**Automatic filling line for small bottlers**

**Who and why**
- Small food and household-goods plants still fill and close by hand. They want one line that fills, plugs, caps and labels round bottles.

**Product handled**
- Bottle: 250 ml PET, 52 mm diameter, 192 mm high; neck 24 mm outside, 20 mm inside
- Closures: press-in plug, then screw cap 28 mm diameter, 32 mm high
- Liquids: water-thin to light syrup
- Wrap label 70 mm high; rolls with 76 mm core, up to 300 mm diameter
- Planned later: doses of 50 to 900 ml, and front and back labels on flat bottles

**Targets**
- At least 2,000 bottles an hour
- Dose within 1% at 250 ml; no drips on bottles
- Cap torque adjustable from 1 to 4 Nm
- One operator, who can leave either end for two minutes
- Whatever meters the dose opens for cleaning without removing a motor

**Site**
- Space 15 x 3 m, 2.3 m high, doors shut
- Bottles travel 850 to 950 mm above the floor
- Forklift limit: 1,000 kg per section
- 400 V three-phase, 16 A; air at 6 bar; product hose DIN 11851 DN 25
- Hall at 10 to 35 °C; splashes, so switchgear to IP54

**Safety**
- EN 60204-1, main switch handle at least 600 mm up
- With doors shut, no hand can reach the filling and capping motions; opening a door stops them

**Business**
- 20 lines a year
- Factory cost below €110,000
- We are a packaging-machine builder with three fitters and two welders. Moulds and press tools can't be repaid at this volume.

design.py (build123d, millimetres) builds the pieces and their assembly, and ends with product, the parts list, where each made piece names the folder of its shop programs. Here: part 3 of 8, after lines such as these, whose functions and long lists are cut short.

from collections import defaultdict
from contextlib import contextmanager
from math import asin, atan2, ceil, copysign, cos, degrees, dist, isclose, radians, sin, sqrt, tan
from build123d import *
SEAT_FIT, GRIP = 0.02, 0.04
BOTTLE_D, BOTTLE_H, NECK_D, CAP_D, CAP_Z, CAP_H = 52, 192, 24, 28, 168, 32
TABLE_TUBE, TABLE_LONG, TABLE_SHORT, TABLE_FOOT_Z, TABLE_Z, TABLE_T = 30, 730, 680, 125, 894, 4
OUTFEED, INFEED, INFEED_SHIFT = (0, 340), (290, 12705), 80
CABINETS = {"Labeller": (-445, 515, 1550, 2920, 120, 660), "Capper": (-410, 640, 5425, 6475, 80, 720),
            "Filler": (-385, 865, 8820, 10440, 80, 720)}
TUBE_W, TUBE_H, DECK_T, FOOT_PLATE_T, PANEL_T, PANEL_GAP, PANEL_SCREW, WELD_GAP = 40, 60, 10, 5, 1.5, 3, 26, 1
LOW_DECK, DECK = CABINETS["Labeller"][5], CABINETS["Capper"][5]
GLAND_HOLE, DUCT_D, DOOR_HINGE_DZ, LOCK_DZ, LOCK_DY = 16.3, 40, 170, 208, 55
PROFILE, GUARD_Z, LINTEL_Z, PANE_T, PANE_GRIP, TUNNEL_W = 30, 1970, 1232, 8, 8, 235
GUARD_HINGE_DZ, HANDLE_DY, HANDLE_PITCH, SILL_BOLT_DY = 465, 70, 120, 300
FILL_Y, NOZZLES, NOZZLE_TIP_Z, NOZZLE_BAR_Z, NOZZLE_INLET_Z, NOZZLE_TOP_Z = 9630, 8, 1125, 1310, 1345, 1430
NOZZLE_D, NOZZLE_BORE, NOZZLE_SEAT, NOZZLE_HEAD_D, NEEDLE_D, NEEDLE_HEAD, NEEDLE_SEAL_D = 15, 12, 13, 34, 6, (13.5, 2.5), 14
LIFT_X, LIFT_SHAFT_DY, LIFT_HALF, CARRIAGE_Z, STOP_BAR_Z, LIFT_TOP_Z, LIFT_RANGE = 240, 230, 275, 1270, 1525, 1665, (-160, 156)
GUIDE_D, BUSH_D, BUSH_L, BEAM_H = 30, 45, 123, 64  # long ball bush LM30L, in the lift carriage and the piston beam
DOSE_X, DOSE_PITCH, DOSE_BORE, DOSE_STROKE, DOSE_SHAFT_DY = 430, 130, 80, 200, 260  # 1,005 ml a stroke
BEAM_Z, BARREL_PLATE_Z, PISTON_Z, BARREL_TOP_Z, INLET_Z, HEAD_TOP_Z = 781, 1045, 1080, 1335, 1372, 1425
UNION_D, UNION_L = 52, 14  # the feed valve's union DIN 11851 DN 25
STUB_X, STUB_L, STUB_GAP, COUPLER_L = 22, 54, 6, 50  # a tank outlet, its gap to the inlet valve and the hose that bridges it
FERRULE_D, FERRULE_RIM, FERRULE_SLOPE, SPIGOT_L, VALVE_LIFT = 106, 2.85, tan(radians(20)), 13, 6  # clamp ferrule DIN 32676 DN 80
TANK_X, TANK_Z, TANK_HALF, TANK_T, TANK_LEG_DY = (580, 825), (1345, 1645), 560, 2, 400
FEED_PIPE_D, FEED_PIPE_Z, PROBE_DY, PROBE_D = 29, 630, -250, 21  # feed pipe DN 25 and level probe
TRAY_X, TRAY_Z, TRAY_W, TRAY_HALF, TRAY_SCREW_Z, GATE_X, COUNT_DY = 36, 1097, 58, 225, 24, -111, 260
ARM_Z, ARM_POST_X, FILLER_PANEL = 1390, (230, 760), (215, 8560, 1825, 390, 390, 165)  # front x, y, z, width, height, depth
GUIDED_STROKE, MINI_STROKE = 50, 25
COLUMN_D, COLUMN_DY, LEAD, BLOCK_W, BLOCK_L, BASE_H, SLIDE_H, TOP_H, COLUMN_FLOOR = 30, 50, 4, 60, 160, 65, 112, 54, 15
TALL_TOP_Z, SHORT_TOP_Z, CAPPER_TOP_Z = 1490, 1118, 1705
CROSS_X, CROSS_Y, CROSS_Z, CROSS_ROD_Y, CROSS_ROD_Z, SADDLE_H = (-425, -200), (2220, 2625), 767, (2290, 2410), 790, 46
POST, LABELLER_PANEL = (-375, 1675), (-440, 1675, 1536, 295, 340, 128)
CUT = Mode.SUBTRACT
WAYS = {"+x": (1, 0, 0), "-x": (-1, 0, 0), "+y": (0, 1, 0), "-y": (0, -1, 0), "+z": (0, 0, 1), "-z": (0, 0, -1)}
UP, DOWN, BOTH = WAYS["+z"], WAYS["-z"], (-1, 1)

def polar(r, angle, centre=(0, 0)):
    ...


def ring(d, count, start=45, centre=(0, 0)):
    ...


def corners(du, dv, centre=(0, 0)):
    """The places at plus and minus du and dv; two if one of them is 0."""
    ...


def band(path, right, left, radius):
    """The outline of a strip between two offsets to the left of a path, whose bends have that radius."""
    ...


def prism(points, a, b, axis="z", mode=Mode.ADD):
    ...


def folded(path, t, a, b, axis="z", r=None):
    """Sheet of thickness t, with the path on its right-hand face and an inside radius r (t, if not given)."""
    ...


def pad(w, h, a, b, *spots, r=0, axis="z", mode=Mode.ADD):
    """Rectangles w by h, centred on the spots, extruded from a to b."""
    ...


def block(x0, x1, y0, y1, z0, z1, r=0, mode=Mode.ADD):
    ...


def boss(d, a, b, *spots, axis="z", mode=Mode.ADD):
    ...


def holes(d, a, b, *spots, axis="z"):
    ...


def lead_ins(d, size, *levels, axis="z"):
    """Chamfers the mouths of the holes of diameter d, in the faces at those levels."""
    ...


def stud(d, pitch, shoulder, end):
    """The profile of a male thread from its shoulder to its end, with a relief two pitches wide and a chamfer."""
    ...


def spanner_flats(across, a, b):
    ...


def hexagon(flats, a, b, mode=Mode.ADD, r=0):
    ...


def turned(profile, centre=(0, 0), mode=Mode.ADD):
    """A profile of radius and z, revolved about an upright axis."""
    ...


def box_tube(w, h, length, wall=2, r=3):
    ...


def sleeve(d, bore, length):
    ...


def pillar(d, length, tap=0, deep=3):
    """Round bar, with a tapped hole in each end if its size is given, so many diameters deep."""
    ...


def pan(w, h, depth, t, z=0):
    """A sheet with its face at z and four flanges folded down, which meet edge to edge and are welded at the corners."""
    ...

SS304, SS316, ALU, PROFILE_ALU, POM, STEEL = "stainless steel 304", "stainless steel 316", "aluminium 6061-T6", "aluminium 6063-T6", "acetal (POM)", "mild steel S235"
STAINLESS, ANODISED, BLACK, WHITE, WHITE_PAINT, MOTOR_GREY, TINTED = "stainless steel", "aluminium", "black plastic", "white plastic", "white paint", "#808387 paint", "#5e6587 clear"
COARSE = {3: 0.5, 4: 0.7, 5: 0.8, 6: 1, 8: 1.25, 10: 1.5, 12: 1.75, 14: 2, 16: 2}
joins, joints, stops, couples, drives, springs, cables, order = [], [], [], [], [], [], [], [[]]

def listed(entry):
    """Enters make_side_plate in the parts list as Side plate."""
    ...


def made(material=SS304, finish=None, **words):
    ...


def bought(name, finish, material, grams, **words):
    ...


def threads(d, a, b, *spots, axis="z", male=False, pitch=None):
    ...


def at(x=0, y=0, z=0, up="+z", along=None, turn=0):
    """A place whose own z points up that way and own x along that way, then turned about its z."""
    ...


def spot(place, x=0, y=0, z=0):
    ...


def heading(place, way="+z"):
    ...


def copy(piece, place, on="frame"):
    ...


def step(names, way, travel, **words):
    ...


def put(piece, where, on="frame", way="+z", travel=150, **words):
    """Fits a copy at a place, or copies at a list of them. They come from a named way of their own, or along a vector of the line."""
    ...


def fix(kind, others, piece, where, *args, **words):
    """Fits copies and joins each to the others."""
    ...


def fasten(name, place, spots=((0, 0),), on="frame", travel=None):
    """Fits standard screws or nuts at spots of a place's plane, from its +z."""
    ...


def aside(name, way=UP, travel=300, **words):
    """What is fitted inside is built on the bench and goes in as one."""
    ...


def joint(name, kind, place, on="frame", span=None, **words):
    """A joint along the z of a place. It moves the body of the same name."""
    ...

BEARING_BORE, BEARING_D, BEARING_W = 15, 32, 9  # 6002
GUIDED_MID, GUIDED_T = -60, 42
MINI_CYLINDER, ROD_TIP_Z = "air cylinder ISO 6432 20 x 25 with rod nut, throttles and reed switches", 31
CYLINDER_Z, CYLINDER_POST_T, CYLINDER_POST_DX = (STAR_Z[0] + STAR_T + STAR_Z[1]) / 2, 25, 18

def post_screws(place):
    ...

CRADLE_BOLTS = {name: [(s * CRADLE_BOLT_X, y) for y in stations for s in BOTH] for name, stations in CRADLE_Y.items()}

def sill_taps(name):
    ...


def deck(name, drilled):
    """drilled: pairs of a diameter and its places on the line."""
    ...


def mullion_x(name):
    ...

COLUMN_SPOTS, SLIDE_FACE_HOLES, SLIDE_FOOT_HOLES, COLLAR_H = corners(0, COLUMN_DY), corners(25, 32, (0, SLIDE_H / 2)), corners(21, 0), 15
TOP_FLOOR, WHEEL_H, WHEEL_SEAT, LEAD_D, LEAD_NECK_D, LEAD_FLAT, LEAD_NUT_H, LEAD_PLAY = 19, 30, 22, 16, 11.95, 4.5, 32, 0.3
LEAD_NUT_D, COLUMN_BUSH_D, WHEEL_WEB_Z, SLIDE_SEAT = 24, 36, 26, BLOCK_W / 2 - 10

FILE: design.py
@made(ALU)
def make_column_slide():
    with BuildPart() as p:
        pad(BLOCK_W, BLOCK_L, 0, SLIDE_H, r=4)
        holes(COLUMN_BUSH_D, 0, SLIDE_H, *COLUMN_SPOTS)
        lead_ins(COLUMN_BUSH_D, 1, 0, SLIDE_H)
        holes(LEAD_D + 2, 0, SLIDE_H)
        holes(LEAD_NUT_D, 0, LEAD_NUT_H)
        lead_ins(LEAD_NUT_D, 0.5, 0)
        holes(6.6, -BLOCK_W / 2, BLOCK_W / 2, *SLIDE_FACE_HOLES, axis="x")
        holes(11, -BLOCK_W / 2, -SLIDE_SEAT, *SLIDE_FACE_HOLES, axis="x")
        holes(8, 0, 25, *SLIDE_FOOT_HOLES)
    return p.part


@made(POM, WHITE)
def make_column_bush():
    return sleeve(COLUMN_BUSH_D + 2 * GRIP, COLUMN_D + 0.1, SLIDE_H)


@made("bronze CuSn12", "bronze", threads=threads(LEAD_D, LEAD_NUT_H, 0, pitch=LEAD))
def make_lead_nut():
    return sleeve(LEAD_NUT_D + 1.5 * GRIP, LEAD_D, LEAD_NUT_H)  # Tr16 x 4; the slide stands on it


def fit_column_slide(place, on, way=UP):
    """Gives the slide's nut."""
    with aside(f"{on} slide", way):
        slide = put("Column slide", place, on)
        fix("press", slide, "Column bush", [place * Pos(*s) for s in COLUMN_SPOTS], on)
        return fix("press", slide, "Lead nut", place, on, DOWN)


def column(floor, top):
    return pillar(COLUMN_D - 0.05, top - TOP_FLOOR - floor - COLUMN_FLOOR, 10)


@made()
def make_tall_column():
    return column(LOW_DECK, TALL_TOP_Z)


@made()
def make_short_column():
    return column(CROSS_Z + TOP_FLOOR - COLUMN_FLOOR, SHORT_TOP_Z)


@made()
def make_capper_column():
    return column(DECK, CAPPER_TOP_Z)


LEAD_SCREWS = {"Tall": (552, 10), "Short": (180, 160)}  # thread under the top block, neck above it


def lead_screw(kind):
    thread, neck = LEAD_SCREWS[kind]
    with BuildPart() as p:
        boss(LEAD_D, -TOP_H - thread, -TOP_H)
        boss(LEAD_NECK_D, -TOP_H, neck + WHEEL_SEAT)
        block(LEAD_FLAT, 10, -10, 10, neck, neck + WHEEL_SEAT, mode=CUT)
        holes(6, neck + WHEEL_SEAT - 16, neck + WHEEL_SEAT)  # its end screw hangs it, and the head, on the handwheel's hub
    return p.part


def lead_thread(kind):
    return threads(LEAD_D, -TOP_H, -TOP_H - LEAD_SCREWS[kind][0], male=True, pitch=LEAD)


@made(threads=lead_thread("Tall"))
def make_tall_lead_screw():
    return lead_screw("Tall")


@made(threads=lead_thread("Short"))
def make_short_lead_screw():
    return lead_screw("Short")


@made(POM, WHITE)
def make_thrust_ring():
    return sleeve(30, 12.2, LEAD_SCREWS["Tall"][1] - LEAD_PLAY)


@made(ALU)
def make_thrust_tube():
    return sleeve(30, 12.2, LEAD_SCREWS["Short"][1] - LEAD_PLAY)


@bought("disc handwheel 100 with handle and clamp hub, bore 12 with a flat", BLACK, "PA6-GF30", 170)
def make_handwheel():
    with BuildPart() as p:
        turned([(0, 0), (15, 0), (17, 12), (44, 20), (50, 20, 4), (50, WHEEL_H, 4), (40, WHEEL_H), (36, WHEEL_WEB_Z), (0, WHEEL_WEB_Z)])
        holes(LEAD_NECK_D - GRIP, 0, WHEEL_SEAT)
        block(LEAD_FLAT, 10, -6, 6, 0, WHEEL_SEAT)
        holes(6.6, WHEEL_SEAT, WHEEL_WEB_Z)
        turned([(0, 24), (7, 24), (7, 42), (11, 80), (10, 96, 5), (0, 96)], polar(34, 70))
    return p.part


@bought("clamp collar 30 x 54 x 15", STAINLESS, SS304, 170)
def make_stop_collar():
    return sleeve(54, COLUMN_D - 0.05, COLLAR_H)


def raise_columns(kind, xy, floor):
    put("Column base", at(*xy, floor))
    posts = put(f"{kind} column", [at(*xy, floor + COLUMN_FLOOR) * Pos(*s) for s in COLUMN_SPOTS])
    fasten("Cap screw M10x45", at(*xy, floor - DECK_T, "-z"), COLUMN_SPOTS)
    return posts


def top_columns(name, kind, xy, top, span, lead_nut, on="frame", turn=0):
    """Closes the columns over a slide, and enters the slide's and the handwheel's joints."""
    place, wheel, neck = at(*xy, top), f"{name} wheel", LEAD_SCREWS[kind][1]
    screw = put(f"{kind} lead screw", place * Rot(0, 0, turn), wheel, travel=700)
    put("Column top", place, on, travel=260)
    fasten("Cap screw M10x25", place * Pos(0, 0, -10), COLUMN_SPOTS, on)
    put("Thrust tube" if kind == "Short" else "Thrust ring", place, on, travel=200)
    fix("clamp", screw, "Handwheel", place * at(z=neck, turn=turn), wheel)
    put("Axle bolt", place * Pos(0, 0, neck + WHEEL_WEB_Z), wheel, travel=18)
    joint(wheel, "hinge", place * at(up="-z"), on, [v * 360 / LEAD for v in span])
    joint(name, "slide", place, on, span)
    couples.append({"follows": name, "drive": wheel, "ratio": LEAD / 360, "between": [lead_nut, screw]})


# ---------------------------------------------------------------- operator panels

PANEL_FACES = {"Labeller": ((0, 38, 180, 154), (-83, -28, 22), 88, -106), "Filler": ((0, 30, 271, 213), (-110, -10), 100, -145)}  # screen; buttons; stop button; their height
FRAME_W, FRAME_LIP, BEZEL_T = 14, 5, 12


def panel_box(name, w, h, depth):
    """Its face is on z = 0 and its y is up."""
    (u, v, sw, sh), buttons, stop, low = PANEL_FACES[name]
    pad(w, h, -depth, FRAME_LIP, r=12)
    chamfer(faces().sort_by(Axis.Z)[-1].edges(), 3)
    pad(w - 2 * FRAME_W, h - 2 * FRAME_W, 0, FRAME_LIP, r=4, mode=CUT)
    pad(w, h, 8 - depth, 9.5 - depth, mode=CUT)  # the seam of the rear door
    pad(w - 2, h - 2, 8 - depth, 9.5 - depth, r=11)
    pad(28, 24, -depth - 2, FRAME_LIP + 2, *corners(w / 2 - 12, h / 2 - 7), r=8)  # corner caps
    for hinge in (-0.3 * h, 0.3 * h):
        boss(14, hinge - 18, hinge + 18, (w / 2 - 6, -depth - 5), axis="y")
    pad(w - 6, h - 6, 3 - depth, -3, r=9, mode=CUT)
    pad(sw - 12, sh - 12, -3, 0, (u, v), mode=CUT)
    holes(22.5, -3, 0, *[(x, low) for x in (*buttons, stop)])  # 22 devices


@bought("operator enclosure 295 x 340 x 128, IP65, cut to order", WHITE_PAINT, PROFILE_ALU, 3600, threads=threads(6, -170, -160, *corners(29, 0, (0, -65)), axis="y"))
def make_labeller_panel_box():
    with BuildPart() as p:
        panel_box("Labeller", *LABELLER_PANEL[3:])
        boss(90, -168, -160, (0, -65), axis="y")
        holes(36, -170, -160, (0, -65), axis="y")
        holes(6, -170, -160, *corners(29, 0, (0, -65)), axis="y")
    return p.part


@bought("operator enclosure 390 x 390 x 165, IP65, cut to order, with tube clamp", WHITE_PAINT, PROFILE_ALU, 5900)
def make_filler_panel_box():
    x, y, _, w, h, depth = FILLER_PANEL
    riser = (y - ARM_Y, -depth - 38)
    with BuildPart() as p:
        panel_box("Filler", w, h, depth)
        block(riser[0] - 38, -80, -90, 55, -depth - 76, -depth)
        prism(band([(riser[0] - 15, riser[1]), (-125, riser[1]), (-125, 5 - depth)], -15, 15, 20), 20, 46, "y", CUT)
        pad(60 - GRIP, 60 - GRIP, -90, 20, riser, r=3, axis="y", mode=CUT)
    return p.part


def touch_screen(name):
    w, h = PANEL_FACES[name][0][2:]
    with BuildPart() as p:
        pad(w, h, 0, BEZEL_T, r=4)
        fillet(p.faces().sort_by(Axis.Z)[-1].edges(), 2)
        pad(w - 12, h - 12, -40, 0)
        pad(w - 26, h - 52, BEZEL_T - 2, BEZEL_T, (0, -4), mode=CUT)
    return p.part


@bought("touch panel 7 inch, 24 V 10 W, with its clamp set", "#b4b5b7 plastic", "PC-ABS", 700)
def make_small_touch_screen():
    return touch_screen("Labeller")


@bought("touch panel 10 inch, 24 V 15 W, with its clamp set", "#85888f plastic", "PC-ABS", 1200)
def make_large_touch_screen():
    return touch_screen("Filler")


def push_button():
    with BuildPart() as p:
        turned([(0, -45), (11.25, -45), (11.25, 0), (15, 0), (15, 10), (12, 10), (12, 14, 2), (0, 14)])
    return p.part


@bought("push button 22, green, 24 V, with panel clamp", "#127a6a plastic", "PA6", 35)
def make_start_button():
    return push_button()


@bought("push button 22, red, 24 V, with panel clamp", "#a3221c plastic", "PA6", 35)
def make_stop_button():
    return push_button()


@bought("emergency stop button 22, mushroom 40, two break contacts, with panel clamp", "#c8381c plastic", "PA6", 70)
def make_emergency_stop():
    with BuildPart() as p:
        turned([(0, -45), (11.25, -45), (11.25, 1), (15, 1), (15, 14), (11, 16), (11, 24), (20, 26), (20, 38, 6), (0, 41)])
    return p.part


@bought("yellow backing disc 70 for an emergency stop", "#d9b93a plastic", "PVC", 4)
def make_emergency_stop_disc():
    return sleeve(70, 22.5, 1)


STOP_BOX_W, STOP_BOX_DEPTH = 72, 60
STOP_STATIONS = {"Guard mullion-7": at(mullion_x("Capper")[0], CABINETS["Capper"][3], 1350, "+y"),  # on the capper's upstream end and on the infeed table
                 "Table leg-7": at(INFEED[0] + TABLE_LONG / 2, INFEED[1] + (TABLE_LONG + TABLE_TUBE) / 2, 820, "+y")}


@bought("yellow button box for one device 22, IP65, with a clamp for 30 square", "#d9b93a plastic", "PC", 130)
def make_emergency_stop_box():
    with BuildPart() as p:
        pad(STOP_BOX_W, STOP_BOX_W, 0, STOP_BOX_DEPTH, r=6)
        fillet(p.faces().sort_by(Axis.Z)[-1].edges(), 2)
        pad(STOP_BOX_W - 6, STOP_BOX_W - 6, 3, STOP_BOX_DEPTH - 3, r=3, mode=CUT)
        pad(8, 50, -10, 0, *corners((PROFILE - GRIP) / 2 + 4, 0))
        holes(22.5, 3, STOP_BOX_DEPTH)
        holes(6, -STOP_BOX_W, 0, (0, 25), axis="y")
    return p.part


def fit_stop_stations():
    for carrier, place in STOP_STATIONS.items():
        fix("clamp", fix("clamp", carrier, "Emergency stop box", place), "Emergency stop", place * Pos(0, 0, STOP_BOX_DEPTH - 1))


POST_TUBE, POST_Z, COUPLING_Z = 72, LOW_DECK + 6, 1305


@bought("support-arm base for tube 72, with clamp screws", WHITE_PAINT, "aluminium A380", 600, threads=threads(8, 0, 14, *corners(47, 0)))
def make_post_base():
    with BuildPart() as p:
        pad(112, 92, 0, 24, r=24)
        fillet(p.faces().sort_by(Axis.Z)[-1].edges(), 3)
        pad(POST_TUBE + 10, POST_TUBE + 10, 24, 40, r=21)
        holes(8, -POST_TUBE, -POST_TUBE / 2 - 2, *corners(15, 0, (0, 32)), axis="x")  # the sockets of its clamp screws
        holes(DUCT_D, 0, 40)
        pad(POST_TUBE - GRIP, POST_TUBE - GRIP, POST_Z - LOW_DECK, 40, r=16, mode=CUT)
        holes(8, 0, 14, *corners(47, 0))
    return p.part


@made(PROFILE_ALU, WHITE_PAINT)
def make_panel_post():
    return box_tube(POST_TUBE, POST_TUBE, COUPLING_Z + 25 - POST_Z, 4, 16)


@bought("support-arm swivel coupling for tube 72, with clamp lever", "#c9cacc paint", "aluminium A380", 750)
def make_post_coupling():
    high = LABELLER_PANEL[2] - LABELLER_PANEL[4] / 2 - COUPLING_Z
    with BuildPart() as p:
        turned([(18, 0), (48, 0, 4), (48, 38), (45, 40), (48, 42), (48, high), (18, high)])
        prism(band([(-20, 4), (28, 30)], -5, 5, 0), -56, -44, "y")
        pad(POST_TUBE - GRIP, POST_TUBE - GRIP, 0, 25, r=16, mode=CUT)
        holes(6.6, 25, high, *corners(0, 29))
        holes(11, 25, high - 15, *corners(0, 29))
    return p.part


ARM_Y, ARM_POST_Y, ARM_W, ARM_H, ARM_PAD_T = CABINETS["Filler"][2] - 35, CABINETS["Filler"][2] + PROFILE + 15, 60, 110, 35
ARM_BOLTS, ARM_BORE, ARM_START, RISER_X = corners(0, 30), 25, ARM_POST_X[0] - 30, FILLER_PANEL[0] + FILLER_PANEL[5] + 38


@made()
def make_arm_post():
    with BuildPart() as p:
        add(box_tube(60, 30, ARM_Z + ARM_H / 2 - DECK, 3, 4))
        holes(9, -15, 15, *corners(0, 30, (0, ARM_Z - DECK)), axis="y")
        holes(15, 0, 15, *corners(0, 30, (0, ARM_Z - DECK)), axis="y")
        holes(ARM_BORE, -15, 0, (0, ARM_Z - DECK), axis="y")
    return p.part


@made(STEEL, WHITE_PAINT)
def make_arm_pad():
    with BuildPart() as p:
        pad(40, 90, 0, ARM_PAD_T, r=4)
        holes(8, 0, ARM_PAD_T, *ARM_BOLTS)
        holes(ARM_BORE, 0, ARM_PAD_T)
        lead_ins(ARM_BORE, 1, 0, ARM_PAD_T)
    return p.part


@made(STEEL, WHITE_PAINT)
def make_panel_arm():
    with BuildPart() as p:
        add(box_tube(ARM_W, ARM_H, 600, 3, 4))
        holes(ARM_BORE, 0, ARM_W, (0, ARM_POST_X[0] - ARM_START), axis="x")
        holes(ARM_BORE, 0, ARM_H, (0, RISER_X - ARM_START), axis="y")
    return p.part


@made(STEEL, WHITE_PAINT)
def make_arm_end():
    with BuildPart() as p:
        pad(ARM_W, ARM_H, -3, 0, r=4)
    return p.part


@made(STEEL, WHITE_PAINT)
def make_arm_riser():
    return box_tube(60, 60, FILLER_PANEL[2] + 20 - ARM_Z - ARM_H / 2)


def equip_panel(name, box, face):
    (u, v, *_), buttons, stop, low = PANEL_FACES[name]
    fix("clamp", box, "Small touch screen" if name == "Labeller" else "Large touch screen", face * Pos(u, v))
    fix("clamp", box, "Start button", face * Pos(buttons[0], low))
    fix("clamp", box, "Stop button", [face * Pos(x, low) for x in buttons[1:]])
    put("Emergency stop disc", face * Pos(stop, low))
    fix("clamp", box, "Emergency stop", face * Pos(stop, low))


def fit_labeller_panel():
    base = put("Post base", at(*POST, LOW_DECK, turn=90))
    fasten("Button screw M8x20", at(*POST, LOW_DECK - DECK_T, "-z"), corners(0, 47))
    post = fix("clamp", base, "Panel post", at(*POST, POST_Z))
    with aside("labeller panel"):
        box = put("Labeller panel box", face := at(*LABELLER_PANEL[:3], "-x"))
        fix("clamp", post, "Post coupling", at(*POST, COUPLING_Z), way=DOWN)
        fasten("Cap screw M6x25", at(*POST, LABELLER_PANEL[2] - LABELLER_PANEL[4] / 2 - 15, "-z"), corners(0, 29), travel=80)
        equip_panel("Labeller", box, face)


def fit_filler_panel():
    inside = CABINETS["Filler"][2] + PROFILE
    with aside("panel arm", WAYS["-y"]):
        arm = put("Panel arm", start := at(ARM_START, ARM_Y, ARM_Z, "+x"))
        fix("weld", arm, "Arm end", start, way="-z")
        fix("weld", arm, "Arm pad", [at(x, inside, ARM_Z, "-y") for x in ARM_POST_X], way="-z")
        riser = fix("weld", arm, "Arm riser", at(RISER_X, ARM_Y, ARM_Z + ARM_H / 2))
    for x in ARM_POST_X:
        fasten("Button screw M8x20", at(x, inside + 3, ARM_Z, "+y"), ARM_BOLTS, travel=55)
    equip_panel("Filler", fix("clamp", riser, "Filler panel box", face := at(*FILLER_PANEL[:3], "-x"), way=UP), face)


# ---------------------------------------------------------------- filler

NOZZLE_DY = [(k - (NOZZLES - 1) / 2) * BOTTLE_D for k in range(NOZZLES)]
BARREL_DY = [(k - (NOZZLES - 1) / 2) * DOSE_PITCH for k in range(NOZZLES)]
# The exit gate's round tip meets the first bottle on its flank, so the pin stands less than a radius ahead of the first nozzle
GATE_PIN_R, GATE_TIP_R, GATE_PIN_L = 4, 3, 40
GATE_AHEAD = GATE_PIN_R - GATE_TIP_R + sqrt((BOTTLE_D / 2 + GATE_TIP_R) ** 2 - (GATE_X + ROD_TIP_Z + GATE_PIN_L + MINI_STROKE - GATE_TIP_R) ** 2)

GATES = {"exit gate": at(GATE_X, FILL_Y + NOZZLE_DY[0] - round(GATE_AHEAD, 1), CYLINDER_Z, "+x"), "entry gate": at(GATE_X, FILL_Y + NOZZLES * BOTTLE_D / 2, CYLINDER_Z, "+x")}
DECK_UNDER, FILLER_DUCT = DECK - DECK_T, (150, FILL_Y - 340)

# The two servo axes. nut: body, flange, hole circle, screw; support: body, flange, hole circle, bore; servo: flange, spigot, hole circle, screw, shaft, its length, body length
SCREW_AXES = {"Lift": {"x": LIFT_X, "d": 20, "lead": 10, "top": LIFT_TOP_Z, "nut_z": CARRIAGE_Z, "nut": (36, 58, 47, 6), "support": (40, 63, 50, 15), "servo": (80, 70, 90, 6, 19, 35, 160)},
              "Dosing": {"x": DOSE_X, "d": 32, "lead": 5, "top": BARREL_PLATE_Z, "nut_z": BEAM_Z, "nut": (50, 80, 65, 8), "support": (57, 85, 70, 20), "servo": (130, 110, 145, 8, 22, 55, 200)}}
SUPPORT_T, SUPPORT_L, NUT_FLANGE_T, SCREW_END_Z = 16, 20, 12, 660
# Each screw is located by its bearing unit on the deck alone. The short dosing screw ends free; the lift screw's top bearing slides this far each way in its seat
END_FLOAT = 2


def nut_holes(axis):
    return ring(SCREW_AXES[axis]["nut"][2], 4)


def support_holes(axis, centre=(0, 0)):
    return ring(SCREW_AXES[axis]["support"][2], 4, 0, centre)


def servo_holes(axis, centre=(0, 0)):
    return ring(SCREW_AXES[axis]["servo"][2], 4, 45, centre)


def ball_screw(axis):
    a = SCREW_AXES[axis]
    with BuildPart() as p:
        boss(a["support"][3], SCREW_END_Z, DECK + SUPPORT_T + 1)
        boss(a["d"], DECK + SUPPORT_T + 1, a["top"] - 3)
        if axis == "Lift":
            boss(a["d"], a["top"] - 3, a["top"] + END_FLOAT)
            boss(BEARING_BORE, a["top"], a["top"] + END_FLOAT + BEARING_W)
    return p.part


def ball_nut(axis):
    body, flange, _, screw = SCREW_AXES[axis]["nut"]
    with BuildPart() as p:
        boss(flange, -NUT_FLANGE_T, 0)
        boss(body, 0, 45)
        holes(SCREW_AXES[axis]["d"] + 0.1, -NUT_FLANGE_T, 45)
        holes(1.1 * screw, -NUT_FLANGE_T, 0, *nut_holes(axis))
    return p.part


def screw_support(axis):
    body, flange, _, bore = SCREW_AXES[axis]["support"]
    with BuildPart() as p:
        boss(flange, 0, SUPPORT_T)
        boss(body, -SUPPORT_L, 0)
        holes(bore + 10.1, -SUPPORT_L, SUPPORT_T)
        holes(5.5, 0, SUPPORT_T, *support_holes(axis))
    return p.part


def support_sleeve(axis):
    bore = SCREW_AXES[axis]["support"][3]
    with BuildPart() as p:
        boss(bore + 10, -SUPPORT_L - 6, SUPPORT_T + 1)
        holes(bore, -SUPPORT_L - 6, SUPPORT_T + 1)
    return p.part


def servo(axis):
    flange, spigot, _, screw, shaft, _, length = SCREW_AXES[axis]["servo"]
    with BuildPart() as p:
        pad(flange, flange, -length, 0, r=6)
        pad(0.44 * flange, 0.44 * flange, -length, -10, *corners(flange / 2, flange / 2), r=7, mode=CUT)
        boss(0.7 * flange, -length - 25, -length)
        boss(spigot, 0, 3)
        boss(22, flange / 2, flange / 2 + 22, (0, -40), (0, 20 - length), axis="x")
        holes(1.1 * screw, -10, 0, *servo_holes(axis))
        holes(shaft + 0.2, -80, 3)
    return p.part


def servo_shaft(axis):
    with BuildPart() as p:
        boss(SCREW_AXES[axis]["servo"][4], -80, SCREW_AXES[axis]["servo"][5])
    return p.part


def servo_face(axis):
    return SCREW_END_Z - 5 - SCREW_AXES[axis]["servo"][5]


def servo_mount(axis):
    (flange, spigot, _, screw), pilot, face = SCREW_AXES[axis]["servo"][:4], SCREW_AXES[axis]["support"][0] + 0.1, servo_face(axis)
    with BuildPart() as p:
        pad(flange, flange, face, DECK_UNDER, r=6)
        holes(pilot, face, DECK_UNDER)  # centres on the screw's bearing unit
        holes(spigot - 10, face, DECK - SUPPORT_L)
        holes(spigot + 0.05, face, face + 7)  # the servo's spigot
        lead_ins(spigot + 0.05, 0.5, face)
        lead_ins(pilot, 1, DECK_UNDER)
        holes({6: 6.6, 8: 9}[screw], face, DECK_UNDER, *servo_holes(axis))
        holes(44, -flange, 0, (0, SCREW_END_Z - 2), axis="y")  # for the coupling's key
    return p.part


def shaft_coupling(axis):
    a = SCREW_AXES[axis]
    with BuildPart() as p:
        boss(a["support"][0], SCREW_END_Z - 28, SCREW_END_Z + 24)
        holes(a["servo"][4], SCREW_END_Z - 28, SCREW_END_Z - 4)
        holes(a["support"][3], SCREW_END_Z - 4, SCREW_END_Z + 24)
    return p.part


LIFT_SCREW, DOSING_SCREW = "ball screw 20 x 10 with flanged nut", "ball screw 32 x 5 with flanged nut"
LIFT_SUPPORT, DOSING_SUPPORT = "fixed bearing unit FK 15 with clamp nut", "fixed bearing unit FK 20 with clamp nut"
LIFT_SERVO = "servo motor 80, 400 V 750 W, 2.4 N m, with absolute encoder and brake 3.2 N m"
DOSING_SERVO = "servo motor 130, 400 V 1500 W, 7.2 N m, with absolute encoder and brake 10 N m"


@bought(LIFT_SCREW, "steel", "steel C45", 2300)
def make_lift_ball_screw():
    return ball_screw("Lift")


@bought(LIFT_SCREW, "steel", "steel C45", 380)
def make_lift_ball_nut():
    return ball_nut("Lift")


@bought(LIFT_SUPPORT, "blackened steel", "steel C45", 380)
def make_lift_screw_bearing():
    return screw_support("Lift")


@bought(LIFT_SUPPORT, "steel", "steel C45", 90)
def make_lift_screw_bearing_ring():
    return support_sleeve("Lift")


@bought(LIFT_SERVO, "black paint", ALU, 3550)
def make_lift_servo():
    return servo("Lift")


@bought(LIFT_SERVO, "steel", "steel C45", 250)
def make_lift_servo_shaft():
    return servo_shaft("Lift")


@made(ALU)
def make_lift_servo_mount():
    return servo_mount("Lift")


@bought("jaw coupling 40 with clamp hubs, bores 19 and 15", ANODISED, ALU, 140)
def make_lift_coupling():
    return shaft_coupling("Lift")


@bought(DOSING_SCREW, "steel", "steel C45", 2000)
def make_dosing_ball_screw():
    return ball_screw("Dosing")


@bought(DOSING_SCREW, "steel", "steel C45", 720)
def make_dosing_ball_nut():
    return ball_nut("Dosing")


@bought(DOSING_SUPPORT, "blackened steel", "steel C45", 850)
def make_dosing_screw_bearing():
    return screw_support("Dosing")


@bought(DOSING_SUPPORT, "steel", "steel C45", 140)
def make_dosing_screw_bearing_ring():
    return support_sleeve("Dosing")


@bought(DOSING_SERVO, "black paint", ALU, 8800)
def make_dosing_servo():
    return servo("Dosing")


@bought(DOSING_SERVO, "steel", "steel C45", 400)
def make_dosing_servo_shaft():
    return servo_shaft("Dosing")


@made(ALU)
def make_dosing_servo_mount():
    return servo_mount("Dosing")


@bought("jaw coupling 57 with clamp hubs, bores 22 and 20", ANODISED, ALU, 300)
def make_dosing_coupling():
    return shaft_coupling("Dosing")


@bought("long linear ball bush LM30L, 30 x 45 x 123, sealed", "steel", "bearing steel 100Cr6", 520)
def make_ball_bush():
    return sleeve(BUSH_D, GUIDE_D + 0.04, BUSH_L)


@made("hardened shaft steel", "chrome")
def make_lift_shaft():
    return pillar(GUIDE_D, LIFT_TOP_Z - DECK, 12)


@made("hardened shaft steel", "chrome")
def make_dosing_shaft():
    return pillar(GUIDE_D, BARREL_PLATE_Z - DECK, 12)


def guided_beam(axis, width, half, shaft_dy):
    body, _, _, screw = SCREW_AXES[axis]["nut"]
    pad(width, 2 * half, 0, BEAM_H)
    holes(BUSH_D - GRIP, 0, BEAM_H, *corners(0, shaft_dy))
    holes(body + 0.1, 0, BEAM_H)
    lead_ins(BUSH_D - GRIP, 1, BEAM_H)
    lead_ins(body + 0.1, 0.5, 0)
    holes(screw, 0, 20, *nut_holes(axis))


def shaft_bridge(width, half, thick, shaft_dy):
    pad(width, 2 * half, 0, thick, r=6)
    holes(13, 0, thick, *corners(0, shaft_dy))
    holes(20, 17, thick, *corners(0, shaft_dy))


BARREL_SPOTS, BARREL_D, BARREL_PLATE_T, BARREL_STUD, PISTON_H = [(0, y) for y in BARREL_DY], 88, 30, 20, 40
BARREL_Z = BARREL_PLATE_Z + BARREL_PLATE_T - BARREL_STUD


@made(ALU, threads=threads(12, BEAM_H, BEAM_H - 30, *BARREL_SPOTS))
def make_piston_beam():
    with BuildPart() as p:
        guided_beam("Dosing", 90, BARREL_DY[-1] + 25, DOSE_SHAFT_DY)
        holes(12, BEAM_H - 30, BEAM_H, *BARREL_SPOTS)
    return p.part


@made(threads=threads(BARREL_D, BARREL_PLATE_T, 0, *BARREL_SPOTS, pitch=2))
def make_barrel_plate():
    with BuildPart() as p:
        shaft_bridge(140, BARREL_DY[-1] + 70, BARREL_PLATE_T, DOSE_SHAFT_DY)
        holes(BARREL_D, 0, BARREL_PLATE_T, *BARREL_SPOTS)
    return p.part


ROD_L, SEAL_GROOVE, SPIGOT_GROOVE, GROOVE_D = PISTON_Z - BEAM_Z - BEAM_H, (22, 26.4), (-10, -5.6), 73


@made(SS316, threads=threads(12, 0, -24, male=True) + threads(12, ROD_L, ROD_L + 24, male=True))
def make_piston_rod():
    with BuildPart() as p:
        turned([(0, -24), *reversed(stud(12, COARSE[12], 0, -24)), (10, 0), (10, ROD_L), *stud(12, COARSE[12], ROD_L, ROD_L + 24), (0, ROD_L + 24)])
        spanner_flats(17, 10, 24)
    return p.part


@made(POM, WHITE, threads=threads(12, 0, 30))
def make_piston():
    r, (low, high) = DOSE_BORE / 2 - 0.15, SEAL_GROOVE
    with BuildPart() as p:
        turned([(0, 30), (6, 30), (6, 0), (r - 1, 0), (r, 1), (r, low), (GROOVE_D / 2, low), (GROOVE_D / 2, high), (r, high), (r, PISTON_H - 1), (r - 1, PISTON_H), (0, PISTON_H)])
    return p.part


@listed({"bought": "ORING 72x4", "material": "rubber FKM", "finish": "black rubber"})
def make_barrel_seal():
    with BuildPart() as p:  # one on the piston, one on the valve tee's spigot
        Torus(38, 2)
    return p.part


def ferrule_back(r):
    """How far a ferrule's sloping back lies from its face, at that radius."""
    return FERRULE_RIM + (FERRULE_D / 2 - r) * FERRULE_SLOPE


BARREL_H = BARREL_TOP_Z - BARREL_Z


@made(SS316, threads=threads(BARREL_D, 0, BARREL_STUD, male=True, pitch=2))
def make_barrel():
    r, rim = DOSE_BORE / 2, FERRULE_D / 2
    with BuildPart() as p:
        turned([(r + 1, 0), *reversed(stud(BARREL_D, 2, BARREL_STUD, 0)), (r + 6, BARREL_STUD), (r + 6, BARREL_H - ferrule_back(r + 6)), (rim, BARREL_H - FERRULE_RIM),
                (rim, BARREL_H), (r + 1, BARREL_H), (r, BARREL_H - 4), (r, 4)])
    return p.part


TEE_BORE = 24.5


@made(SS316)
def make_valve_tee():
    top, r, spigot, rim, (low, high) = HEAD_TOP_Z - BARREL_TOP_Z, 30, DOSE_BORE / 2 - 0.1, FERRULE_D / 2, SPIGOT_GROOVE
    with BuildPart() as p:  # its spigot seals in the barrel, and its cone lets the air rise to the outlet
        turned([(spigot - 6, -SPIGOT_L), (spigot - 0.5, -SPIGOT_L), (spigot, 0.5 - SPIGOT_L), (spigot, low), (GROOVE_D / 2, low), (GROOVE_D / 2, high), (spigot, high), (spigot, 0),
                (rim, 0), (rim, FERRULE_RIM), (r, ferrule_back(r)), (r, top - 26), (18, top - 18), (18, top), (TEE_BORE / 2, top), (TEE_BORE / 2, -6)])
        holes(34, STUB_X, r + 1, (0, INLET_Z - BARREL_TOP_Z), axis="x")
        holes(22, 0, STUB_X, (0, INLET_Z - BARREL_TOP_Z), axis="x")
    return p.part


@bought("V-band clamp for ferrules DIN 32676 DN 80, with T-bolt and wing nut", STAINLESS, SS304, 90, flexible=True)
def make_barrel_clamp():
    lip, root, t = FERRULE_D / 2 - 5, FERRULE_D / 2 + 1, 1.5
    bolt = (-root - 9, 0)
    half = [(root, ferrule_back(root) - GRIP / 2), (lip, ferrule_back(lip) - GRIP / 2), (lip, ferrule_back(lip) + t), (root + t, ferrule_back(root + t) + t)]
    with BuildPart() as p:
        turned(half + [(r, -z) for r, z in reversed(half)])
        block(-root - 15, -root, -6, 6, -4, 4)
        block(-root - 15, 0, -3, 3, -10, 10, mode=CUT)
        boss(5, -18, 9, bolt, axis="y")
        prism([(-6, -4), (-6, 4), (-22, 14, 3), (-16, 0), (-22, -14, 3)], bolt[0] - 1.5, bolt[0] + 1.5, "x")
    return p.part


TANK_OUTLET_X = TANK_X[0] + TANK_T - STUB_L
INLET_MOUTH_X = TANK_OUTLET_X - STUB_GAP
# Both valves are welded to their tee, so no thread stands in the product; their bodies part for cleaning
CHECK_VALVES = "pair of spring-loaded sanitary check valves DN 25 with two-part bodies and weld ends: inlet 0.05 bar with tube end 29, outlet 0.2 bar with barb and clamp sleeve for hose 16 x 22"
INLET_SEAT_Z, OUTLET_SEAT_Z = 20, 8
HOSE_TAIL_L, HOSE_GRIP_L = 28, 22


def hose_tail(z):
    """The profile of a barb for a hose that ends at z, and of the sleeve that squeezes the hose onto it."""
    mouth = z + HOSE_GRIP_L
    return [(14, z - 6), (14, mouth), (10.7, mouth), (10.7, z), (8, z), (8, z + 16), (9, z + 16), (7.5, z + HOSE_TAIL_L)]


def poppet_guide(seat):
    """The bridge that guides a poppet's stem and ends its lift."""
    foot = seat + 6 + VALVE_LIFT
    pad(28, 2, foot, foot + 8)
    boss(9, foot, foot + 8)
    holes(5.1, foot, foot + 8)


@bought(CHECK_VALVES, STAINLESS, SS316, 15)
def make_valve_poppet():
    with BuildPart() as p:
        turned([(0, -1), (7, -1), (10, 2), (10, 3.5), (4.5, 6), (2.5, 6), (2.5, 22), (0, 22)])
    return p.part


@bought(CHECK_VALVES, STAINLESS, SS316, 205)
def make_inlet_check_valve():
    length, tube = INLET_MOUTH_X - DOSE_X - STUB_X, FEED_PIPE_D / 2
    with BuildPart() as p:
        turned([(tube - 0.7, 0), (tube, 2), (tube, COUPLER_L / 2), (17, COUPLER_L / 2), (17, length), (13, length), (13, INLET_SEAT_Z + 5), (8, INLET_SEAT_Z), (8, 14), (13, 6), (13, 0)])
        poppet_guide(INLET_SEAT_Z)
    return p.part


@made(SS316)
def make_tank_outlet():
    return sleeve(FEED_PIPE_D, FEED_PIPE_D - 3, STUB_L)  # dairy tube DIN 11850 DN 25


@bought(CHECK_VALVES, STAINLESS, SS316, 195)
def make_outlet_check_valve():
    with BuildPart() as p:
        turned([(TEE_BORE / 2, 0), (18, 0), (18, 34), *hose_tail(44), (6, 44 + HOSE_TAIL_L), (6, 38), (13, 31), (13, OUTLET_SEAT_Z + 5), (8, OUTLET_SEAT_Z), (8, OUTLET_SEAT_Z - 3)])
        pad(10, 36, 18, 42, *corners(21, 0), mode=CUT)
        poppet_guide(OUTLET_SEAT_Z)
    return p.part


@bought("fabric-reinforced silicone hose coupler 28 x 50, food grade, with two captive stainless band clamps", "#c9cacc rubber", "silicone", 65)
def make_inlet_hose():
    with BuildPart() as p:  # takes up the tank's weld scatter, and slides back onto the tank's outlet so that the tee lifts off
        boss(38, 0, COUPLER_L)
        for z in (9, COUPLER_L - 21):
            boss(39.5, z, z + 12)
            block(19, 28, -10, 10, z, z + 12, r=2)
            boss(8, 10, 15, (23.5, z + 6), axis="y")
        holes(FEED_PIPE_D - 1, 0, COUPLER_L)
    return p.part


def fit_check_valve(kind, channel, place, seat, way):
    body = f"{kind.lower()} valve {channel}"
    joint(body, "slide", place, span=(0, VALVE_LIFT), holds_by="load")
    names = [copy(f"{kind} check valve", place), copy("Valve poppet", place * Pos(0, 0, seat), body)]
    step(names, heading(place, way), 150)
    return names[0]


TANK_MID, TANK_BEND, LID_HOLES = sum(TANK_X) / 2, 4, corners(0, HANDLE_PITCH / 2)


@made(SS316)
def make_tank_front():
    (x0, x1), (z0, z1) = TANK_X, TANK_Z
    with BuildPart() as p:  # front wall and floor
        folded([(x0, z1), (x0, z0), (x1 - TANK_T, z0)], TANK_T, TANK_T - TANK_HALF, TANK_HALF - TANK_T, "y", TANK_BEND)
        fillet(p.edges().filter_by(Axis.Z).group_by(Axis.X)[-1], TANK_BEND)
        holes(FEED_PIPE_D, x0, x0 + TANK_T, *[(y, INLET_Z) for y in BARREL_DY], axis="x")
        holes(FEED_PIPE_D, z0, z0 + TANK_T, (TANK_MID, 0))  # fed from below, so that it doesn't foam
    return p.part


@made(SS316)
def make_tank_shell():
    x0, x1 = TANK_X
    with BuildPart() as p:  # back wall and ends
        folded([(x0, -TANK_HALF), (x1, -TANK_HALF), (x1, TANK_HALF), (x0, TANK_HALF)], TANK_T, *TANK_Z, "z", TANK_BEND)
    return p.part


@made(SS316)
def make_tank_lid():
    with BuildPart() as p:
        pan(TANK_X[1] - TANK_X[0] + 7, 2 * TANK_HALF + 7, 18, PANEL_T)
        holes(6.6, -PANEL_T, 0, *LID_HOLES)
        holes(PROBE_D, -PANEL_T, 0, (0, PROBE_DY))
    return p.part


@bought("level probe 24 V, 4 to 20 mA, rod 200, with clamp nut", STAINLESS, SS316, 650)
def make_level_probe():
    with BuildPart() as p:
        turned([(0, -200), (5, -200, 3), (5, -16), (PROBE_D / 2, -16), (PROBE_D / 2, 24), (27, 30), (27, 85, 4), (0, 85)])
        hexagon(30, 0, 12)
        boss(12, -42, 0, (0, 55), axis="y")
    return p.part


@made(SS316)
def make_feed_pipe():
    return sleeve(FEED_PIPE_D, FEED_PIPE_D - 3, TANK_Z[0] + TANK_T - FEED_PIPE_Z)


FEED_VALVE_L, FEED_ACTUATOR_Y = 72, 190


@bought("butterfly valve DN 25, weld end and DIN 11851 thread, with spring-return air actuator", STAINLESS, SS316, 2900)
def make_feed_valve():
    crest, thread, middle = UNION_D / 2, UNION_L - FEED_VALVE_L, (0, -32)
    with BuildPart() as p:  # the plant's hose comes in under the cabinet; the disc stands open
        turned([(0, 0), (FEED_PIPE_D / 2, 0), (FEED_PIPE_D / 2, -20), (39, -20, 2), (39, -44, 2), (17, -44), (17, thread), (crest, thread), (crest, -FEED_VALVE_L), (0, -FEED_VALVE_L)])
        pad(40, 30, 30, 70, middle, r=3, axis="y")
        boss(76, 70, FEED_ACTUATOR_Y, middle, axis="y")
        holes(FEED_PIPE_D - 3, -FEED_VALVE_L, 0)
        boss(FEED_PIPE_D - 2, -2, 2, middle, axis="x")
    return p.part


NOZZLE_BAR_T, LIFT_ARM_T, LIFT_ARM_Z = 30, 12, NOZZLE_BAR_Z - 15
LIFT_ARM_HOLES = corners(14, 0) + corners(22, 0, (LIFT_X, 0))


def end_taps(*spots):
    for a in (-LIFT_HALF, LIFT_HALF - 18):
        holes(8, a, a + 18, *spots, axis="y")


@made(ALU)
def make_lift_carriage():
    with BuildPart() as p:
        guided_beam("Lift", 70, LIFT_HALF, LIFT_SHAFT_DY)
        end_taps(*corners(22, 0, (0, LIFT_ARM_Z - CARRIAGE_Z)))
    return p.part


@made(ALU)
def make_lift_top_beam():
    with BuildPart() as p:
        shaft_bridge(70, LIFT_HALF, 50, LIFT_SHAFT_DY)
        holes(BEARING_D + SEAT_FIT, 0, BEARING_W + 2 * END_FLOAT)
        lead_ins(BEARING_D + SEAT_FIT, 0.5, 0)
    return p.part


@made(ALU)
def make_lift_stop_bar():
    with BuildPart() as p:  # ties the shafts and ends the lift
        pad(50, 2 * LIFT_HALF, -35, 35, r=4)
        holes(GUIDE_D + 0.1, -35, 35, *corners(0, LIFT_SHAFT_DY))
        holes(24, -35, 35)
        lead_ins(GUIDE_D + 0.1, 1, -35)
        holes(8, -25, 0, *corners(LIFT_SHAFT_DY, 0), axis="x")
    return p.part


@made(ALU)
def make_lift_arm():
    with BuildPart() as p:
        prism([(-25, -15, 4), (120, -15), (LIFT_X - 35, -25), (LIFT_X + 35, -25, 4), (LIFT_X + 35, 39, 4), (LIFT_X - 35, 39), (-25, 15, 4)], -LIFT_ARM_T / 2, LIFT_ARM_T / 2, "y")
        holes(9, -LIFT_ARM_T, LIFT_ARM_T, *LIFT_ARM_HOLES, axis="y")
    return p.part


NOZZLE_SHANK_D, KEEPER_T, KEEPER_X, KEEPER_HOLES = 20, 4, 8, corners(0, 2 * BOTTLE_D, (-17, 0))


@made()
def make_nozzle_bar():
    with BuildPart() as p:
        pad(50, 2 * LIFT_HALF, -NOZZLE_BAR_T, 0)
        holes(NOZZLE_SHANK_D, -NOZZLE_BAR_T, 0, *[(0, y) for y in NOZZLE_DY])
        lead_ins(NOZZLE_SHANK_D, 1, 0)
        holes(6, -NOZZLE_BAR_T, 16 - NOZZLE_BAR_T, *KEEPER_HOLES)
        end_taps(*corners(14, 0, (0, LIFT_ARM_Z - NOZZLE_BAR_Z)))
    return p.part


@made()
def make_nozzle_keeper():
    with BuildPart() as p:  # under the bar it lies in a slot of each nozzle, which it holds down and keeps from turning
        block(-25, -KEEPER_X - 0.2, NOZZLE_DY[0] - 15, NOZZLE_DY[-1] + 15, -KEEPER_T, 0, r=2)
        holes(6.6, -KEEPER_T, 0, *KEEPER_HOLES)
    return p.part


# The cylinder's spring holds the needle on its seat with 2 of its stroke to spare. The needle opens outward, so the product lifts it at 4 bar: it is its channel's relief valve
NEEDLE_CYLINDER = "single-acting air cylinder 20 x 7, spring return 40 N, non-rotating rod, nose M16 x 1.5, with throttle"
NEEDLE_STROKE, NEEDLE_ROD_Z, NEEDLE_SEAL_Z, NEEDLE_NOSE_L = 5, -20, NOZZLE_TOP_Z - 34, 12
SEAL_LIP, SEAL_BORE, SEAL_NECK_BORE, SEAL_SKIRT_D, SEAL_WAIST, VENT_Z, VENT_D = (-3, -2), 5.5, 8.5, 10.5, (9, 13), 11, 3  # in the needle seal's heights
NEEDLE_SHOULDER_Z, SEAT_SLOPE = NOZZLE_TOP_Z + NEEDLE_ROD_Z, tan(radians(30))


def on_seat(r):
    """The point at that radius of the 60 degree cone on which the needle shuts."""
    return r, NOZZLE_TIP_Z + (NOZZLE_SEAT / 2 - r) / SEAT_SLOPE


@made(SS316, threads=threads(16, NOZZLE_TOP_Z, NOZZLE_TOP_Z - 18, pitch=1.5))
def make_nozzle_body():
    under, head, r = NOZZLE_BAR_Z - NOZZLE_BAR_T, NOZZLE_HEAD_D / 2, (NOZZLE_SHANK_D - 0.05) / 2
    with BuildPart() as p:
        turned([on_seat(NOZZLE_SEAT / 2), (NOZZLE_D / 2, NOZZLE_TIP_Z), (NOZZLE_D / 2, under - 13), (r, under - 10), (r, NOZZLE_BAR_Z), (head, NOZZLE_BAR_Z), (head, NOZZLE_TOP_Z - 1),
                (head - 1, NOZZLE_TOP_Z), (8, NOZZLE_TOP_Z), (8, NOZZLE_TOP_Z - 18), (NEEDLE_SEAL_D / 2, NOZZLE_TOP_Z - 18), (NEEDLE_SEAL_D / 2, NEEDLE_SEAL_Z),
                (NOZZLE_BORE / 2, NEEDLE_SEAL_Z), on_seat(NOZZLE_BORE / 2)])
        block(KEEPER_X, head, -head, head, under - KEEPER_T - 0.2, under + 1, mode=CUT)
        holes(16, 13, head + 1, (0, NOZZLE_INLET_Z), axis="x")
        holes(10, 0, 13, (0, NOZZLE_INLET_Z), axis="x")
        holes(VENT_D, 0, head + 1, (0, NEEDLE_SEAL_Z + VENT_Z), axis="x")  # vents the room over the seal, and shows a leak
    return p.part


@made("rubber FKM", "black rubber")
def make_needle_seal():
    r, (low, high), top = NEEDLE_SEAL_D / 2 + 0.2, SEAL_WAIST, NOZZLE_TOP_Z - NEEDLE_NOSE_L - NEEDLE_SEAL_Z + 0.5
    with BuildPart() as p:  # 90 Shore A. The cylinder's nose is its gland: it presses the lantern neck down by 0.5, and so holds the seal on its shoulder
        turned([(0, 0), (r, 0), (r, low), (r - 0.7, low), (r - 0.7, high), (r, high), (r, top), (0, top)])
        boss(SEAL_SKIRT_D, SEAL_LIP[0], 0)  # the skirt hangs free, so that only its own stretch and the product press the lip on the needle
        holes(SEAL_NECK_BORE, SEAL_LIP[1], top)
        holes(SEAL_BORE, *SEAL_LIP)
        holes(2, 0, r, (0, VENT_Z), axis="x")
    return p.part


HOSE_X, HOSE_Z, HOSE_APEX_Z = 45, NOZZLE_INLET_Z + 18, 1845


@bought("weld-on elbow hose fitting for hose 16 x 22, with screwed clamp sleeve, 16 bar", STAINLESS, SS316, 130)
def make_nozzle_barb():
    low, port = NOZZLE_INLET_Z - 11, (0, NOZZLE_INLET_Z)
    with BuildPart() as p:
        turned([(0, low), (11, low, 3), (11, HOSE_Z - 6), *hose_tail(HOSE_Z), (0, HOSE_Z + HOSE_TAIL_L)], (HOSE_X, 0))
        boss(16, 13, HOSE_X, port, axis="x")
        holes(12, low + 3, HOSE_Z + HOSE_TAIL_L, (HOSE_X, 0))
        holes(11, 13, HOSE_X, port, axis="x")
    return p.part


@made(SS316, threads=threads(5, NEEDLE_SHOULDER_Z, NEEDLE_SHOULDER_Z + 8, male=True))
def make_nozzle_needle():
    (across, high), back = NEEDLE_HEAD, NOZZLE_TIP_Z + 1
    with BuildPart() as p:  # the cone of its upset head shuts the tip from below
        turned([(0, back - high), (across / 2, back - high), on_seat(across / 2), on_seat(NOZZLE_SEAT / 2 - SEAT_SLOPE), (NEEDLE_D / 2, back), (NEEDLE_D / 2, NEEDLE_SHOULDER_Z),
                *stud(5, COARSE[5], NEEDLE_SHOULDER_Z, NEEDLE_SHOULDER_Z + 8), (0, NEEDLE_SHOULDER_Z + 8)])
        pad(2.2, 2 * across, back - high, back - high + 1, mode=CUT)  # for a screwdriver
    return p.part


@bought(NEEDLE_CYLINDER, ANODISED, ALU, 70, threads=threads(16, 0, -NEEDLE_NOSE_L, male=True, pitch=1.5))
def make_needle_cylinder():
    with BuildPart() as p:
        turned([(4.05, -NEEDLE_NOSE_L), (8, -NEEDLE_NOSE_L), (8, 0), (15, 0), (15, 35, 2), (0, 35), (0, 32), (4.05, 32)])
        boss(9, -32, -13, (0, 27), axis="x")
    return p.part


@bought(NEEDLE_CYLINDER, "chrome", SS304, 20, threads=threads(5, NEEDLE_ROD_Z, NEEDLE_ROD_Z + 10))
def make_needle_cylinder_rod():
    with BuildPart() as p:
        boss(8, NEEDLE_ROD_Z, 30)
        holes(5, NEEDLE_ROD_Z, NEEDLE_ROD_Z + 10)
    return p.part


TRAY_CYLINDER = at(TRAY_X + GUIDED_STROKE, FILL_Y, TRAY_Z + TRAY_SCREW_Z - 11, "-x", "+z")
TRAY_POST_TOP = TRAY_CYLINDER.position.Z - GUIDED_T / 2
TRAY_POST = tuple(spot(TRAY_CYLINDER, z=GUIDED_MID - 32)[:2])


@made(SS316)
def make_drip_tray():
    back = TRAY_W / 2
    with BuildPart() as p:  # it hangs by a tab above its rim
        pan(TRAY_W, 2 * TRAY_HALF, 16, PANEL_T)
        mirror(about=Plane.XY, mode=Mode.REPLACE)
        prism([(-40, 10), (40, 10), (40, TRAY_SCREW_Z + 8, 5), (-40, TRAY_SCREW_Z + 8, 5)], back - PANEL_T, back, "x")
        holes(6.6, back - PANEL_T, back, *corners(22, 0, (0, TRAY_SCREW_Z)), axis="x")
    return p.part


COMB_X, COMB_Z, COMB_T, COMB_FLARE = (-92, -66, -38, 10), 1076, 2, 15  # its back, the fronts of its ends and of its teeth, and the tips of its arms


@made(SS316)
def make_neck_comb():
    (back, heel, teeth, tip), half, top, r = COMB_X, TRAY_HALF + COMB_T, TRAY_Z + 15, NECK_D / 2 + 0.5
    with BuildPart() as p:  # it rides on the drip tray, and centres the necks under the nozzles as the tray withdraws
        folded([(-half, top), (-half, COMB_Z), (half, COMB_Z), (half, top)], COMB_T, back, tip, "x", 3)
        block(teeth, tip, -half, half, COMB_Z, TRAY_Z + 3, mode=CUT)
        pad(tip - heel, 30, COMB_Z, TRAY_Z + 3, *corners(0, half, ((heel + tip) / 2, 0)), mode=CUT)
        for y in NOZZLE_DY:
            root = (-GUIDED_STROKE - r / sin(radians(COMB_FLARE)), y)
            prism([(*root, r), *[polar(80, s * COMB_FLARE, root) for s in BOTH]], COMB_Z, COMB_Z + COMB_T, mode=CUT)
    return p.part


@made(ALU)
def make_tray_post():
    with BuildPart() as p:
        pad(30, 80, DECK, TRAY_POST_TOP)
        holes(6, TRAY_POST_TOP - 28, TRAY_POST_TOP, *corners(0, 25))
        holes(8, DECK, DECK + 24, *corners(0, 25))
    return p.part


@made(POM, WHITE, threads=threads(8, 0, 20))
def make_gate_pin():
    with BuildPart() as p:
        turned([(4, 0), (8, 0), (8, 23), (GATE_PIN_R, 27), (GATE_PIN_R, GATE_PIN_L, GATE_TIP_R), (0, GATE_PIN_L), (0, 20), (4, 20)])
    return p.part


DECK_BEAM_W, DECK_BEAM_H, DECK_BEAM_T = 180, 100, 4


@made()
def make_deck_beam():
    half, reach, window = DECK_BEAM_W / 2, CABINETS["Filler"][3] - TUBE_W - FILL_Y, SCREW_AXES["Dosing"]["servo"][0] + 4
    with BuildPart() as p:  # with the deck it forms a box girder, which closes the dosing thrust between the screw's bearing and the shafts
        folded([(-half, 0), (-half, -DECK_BEAM_H), (half, -DECK_BEAM_H), (half, 0)], DECK_BEAM_T, -reach, reach, "y")
        pad(window, window, -DECK_BEAM_H, 0, r=8, mode=CUT)
        holes(30, -DECK_BEAM_H, 0, *corners(0, DOSE_SHAFT_DY))  # for the shafts' screws
        holes(30, 0, half, (0, SCREW_END_Z - 2 - DECK_UNDER), axis="x")  # for the coupling's key
    return p.part


@made()
def make_filler_deck():
    drilled = [(6, sill_taps("Filler")), (9, corners(0, 25, TRAY_POST) + CRADLE_BOLTS["Filler"] + [s for place in GATES.values() for s in post_screws(place)]),
               (13, corners(0, LIFT_SHAFT_DY, (LIFT_X, FILL_Y)) + corners(0, DOSE_SHAFT_DY, (DOSE_X, FILL_Y))), (20, [(x, ARM_POST_Y) for x in ARM_POST_X]), (DUCT_D, [FILLER_DUCT]), (FEED_PIPE_D, [(TANK_MID, FILL_Y)])]
    for axis, a in SCREW_AXES.items():
        middle = (a["x"], FILL_Y)
        drilled += [(a["support"][0] + 0.1, [middle]), (5, support_holes(axis, middle)), (a["servo"][3], servo_holes(axis, middle))]
    return deck("Filler", drilled)
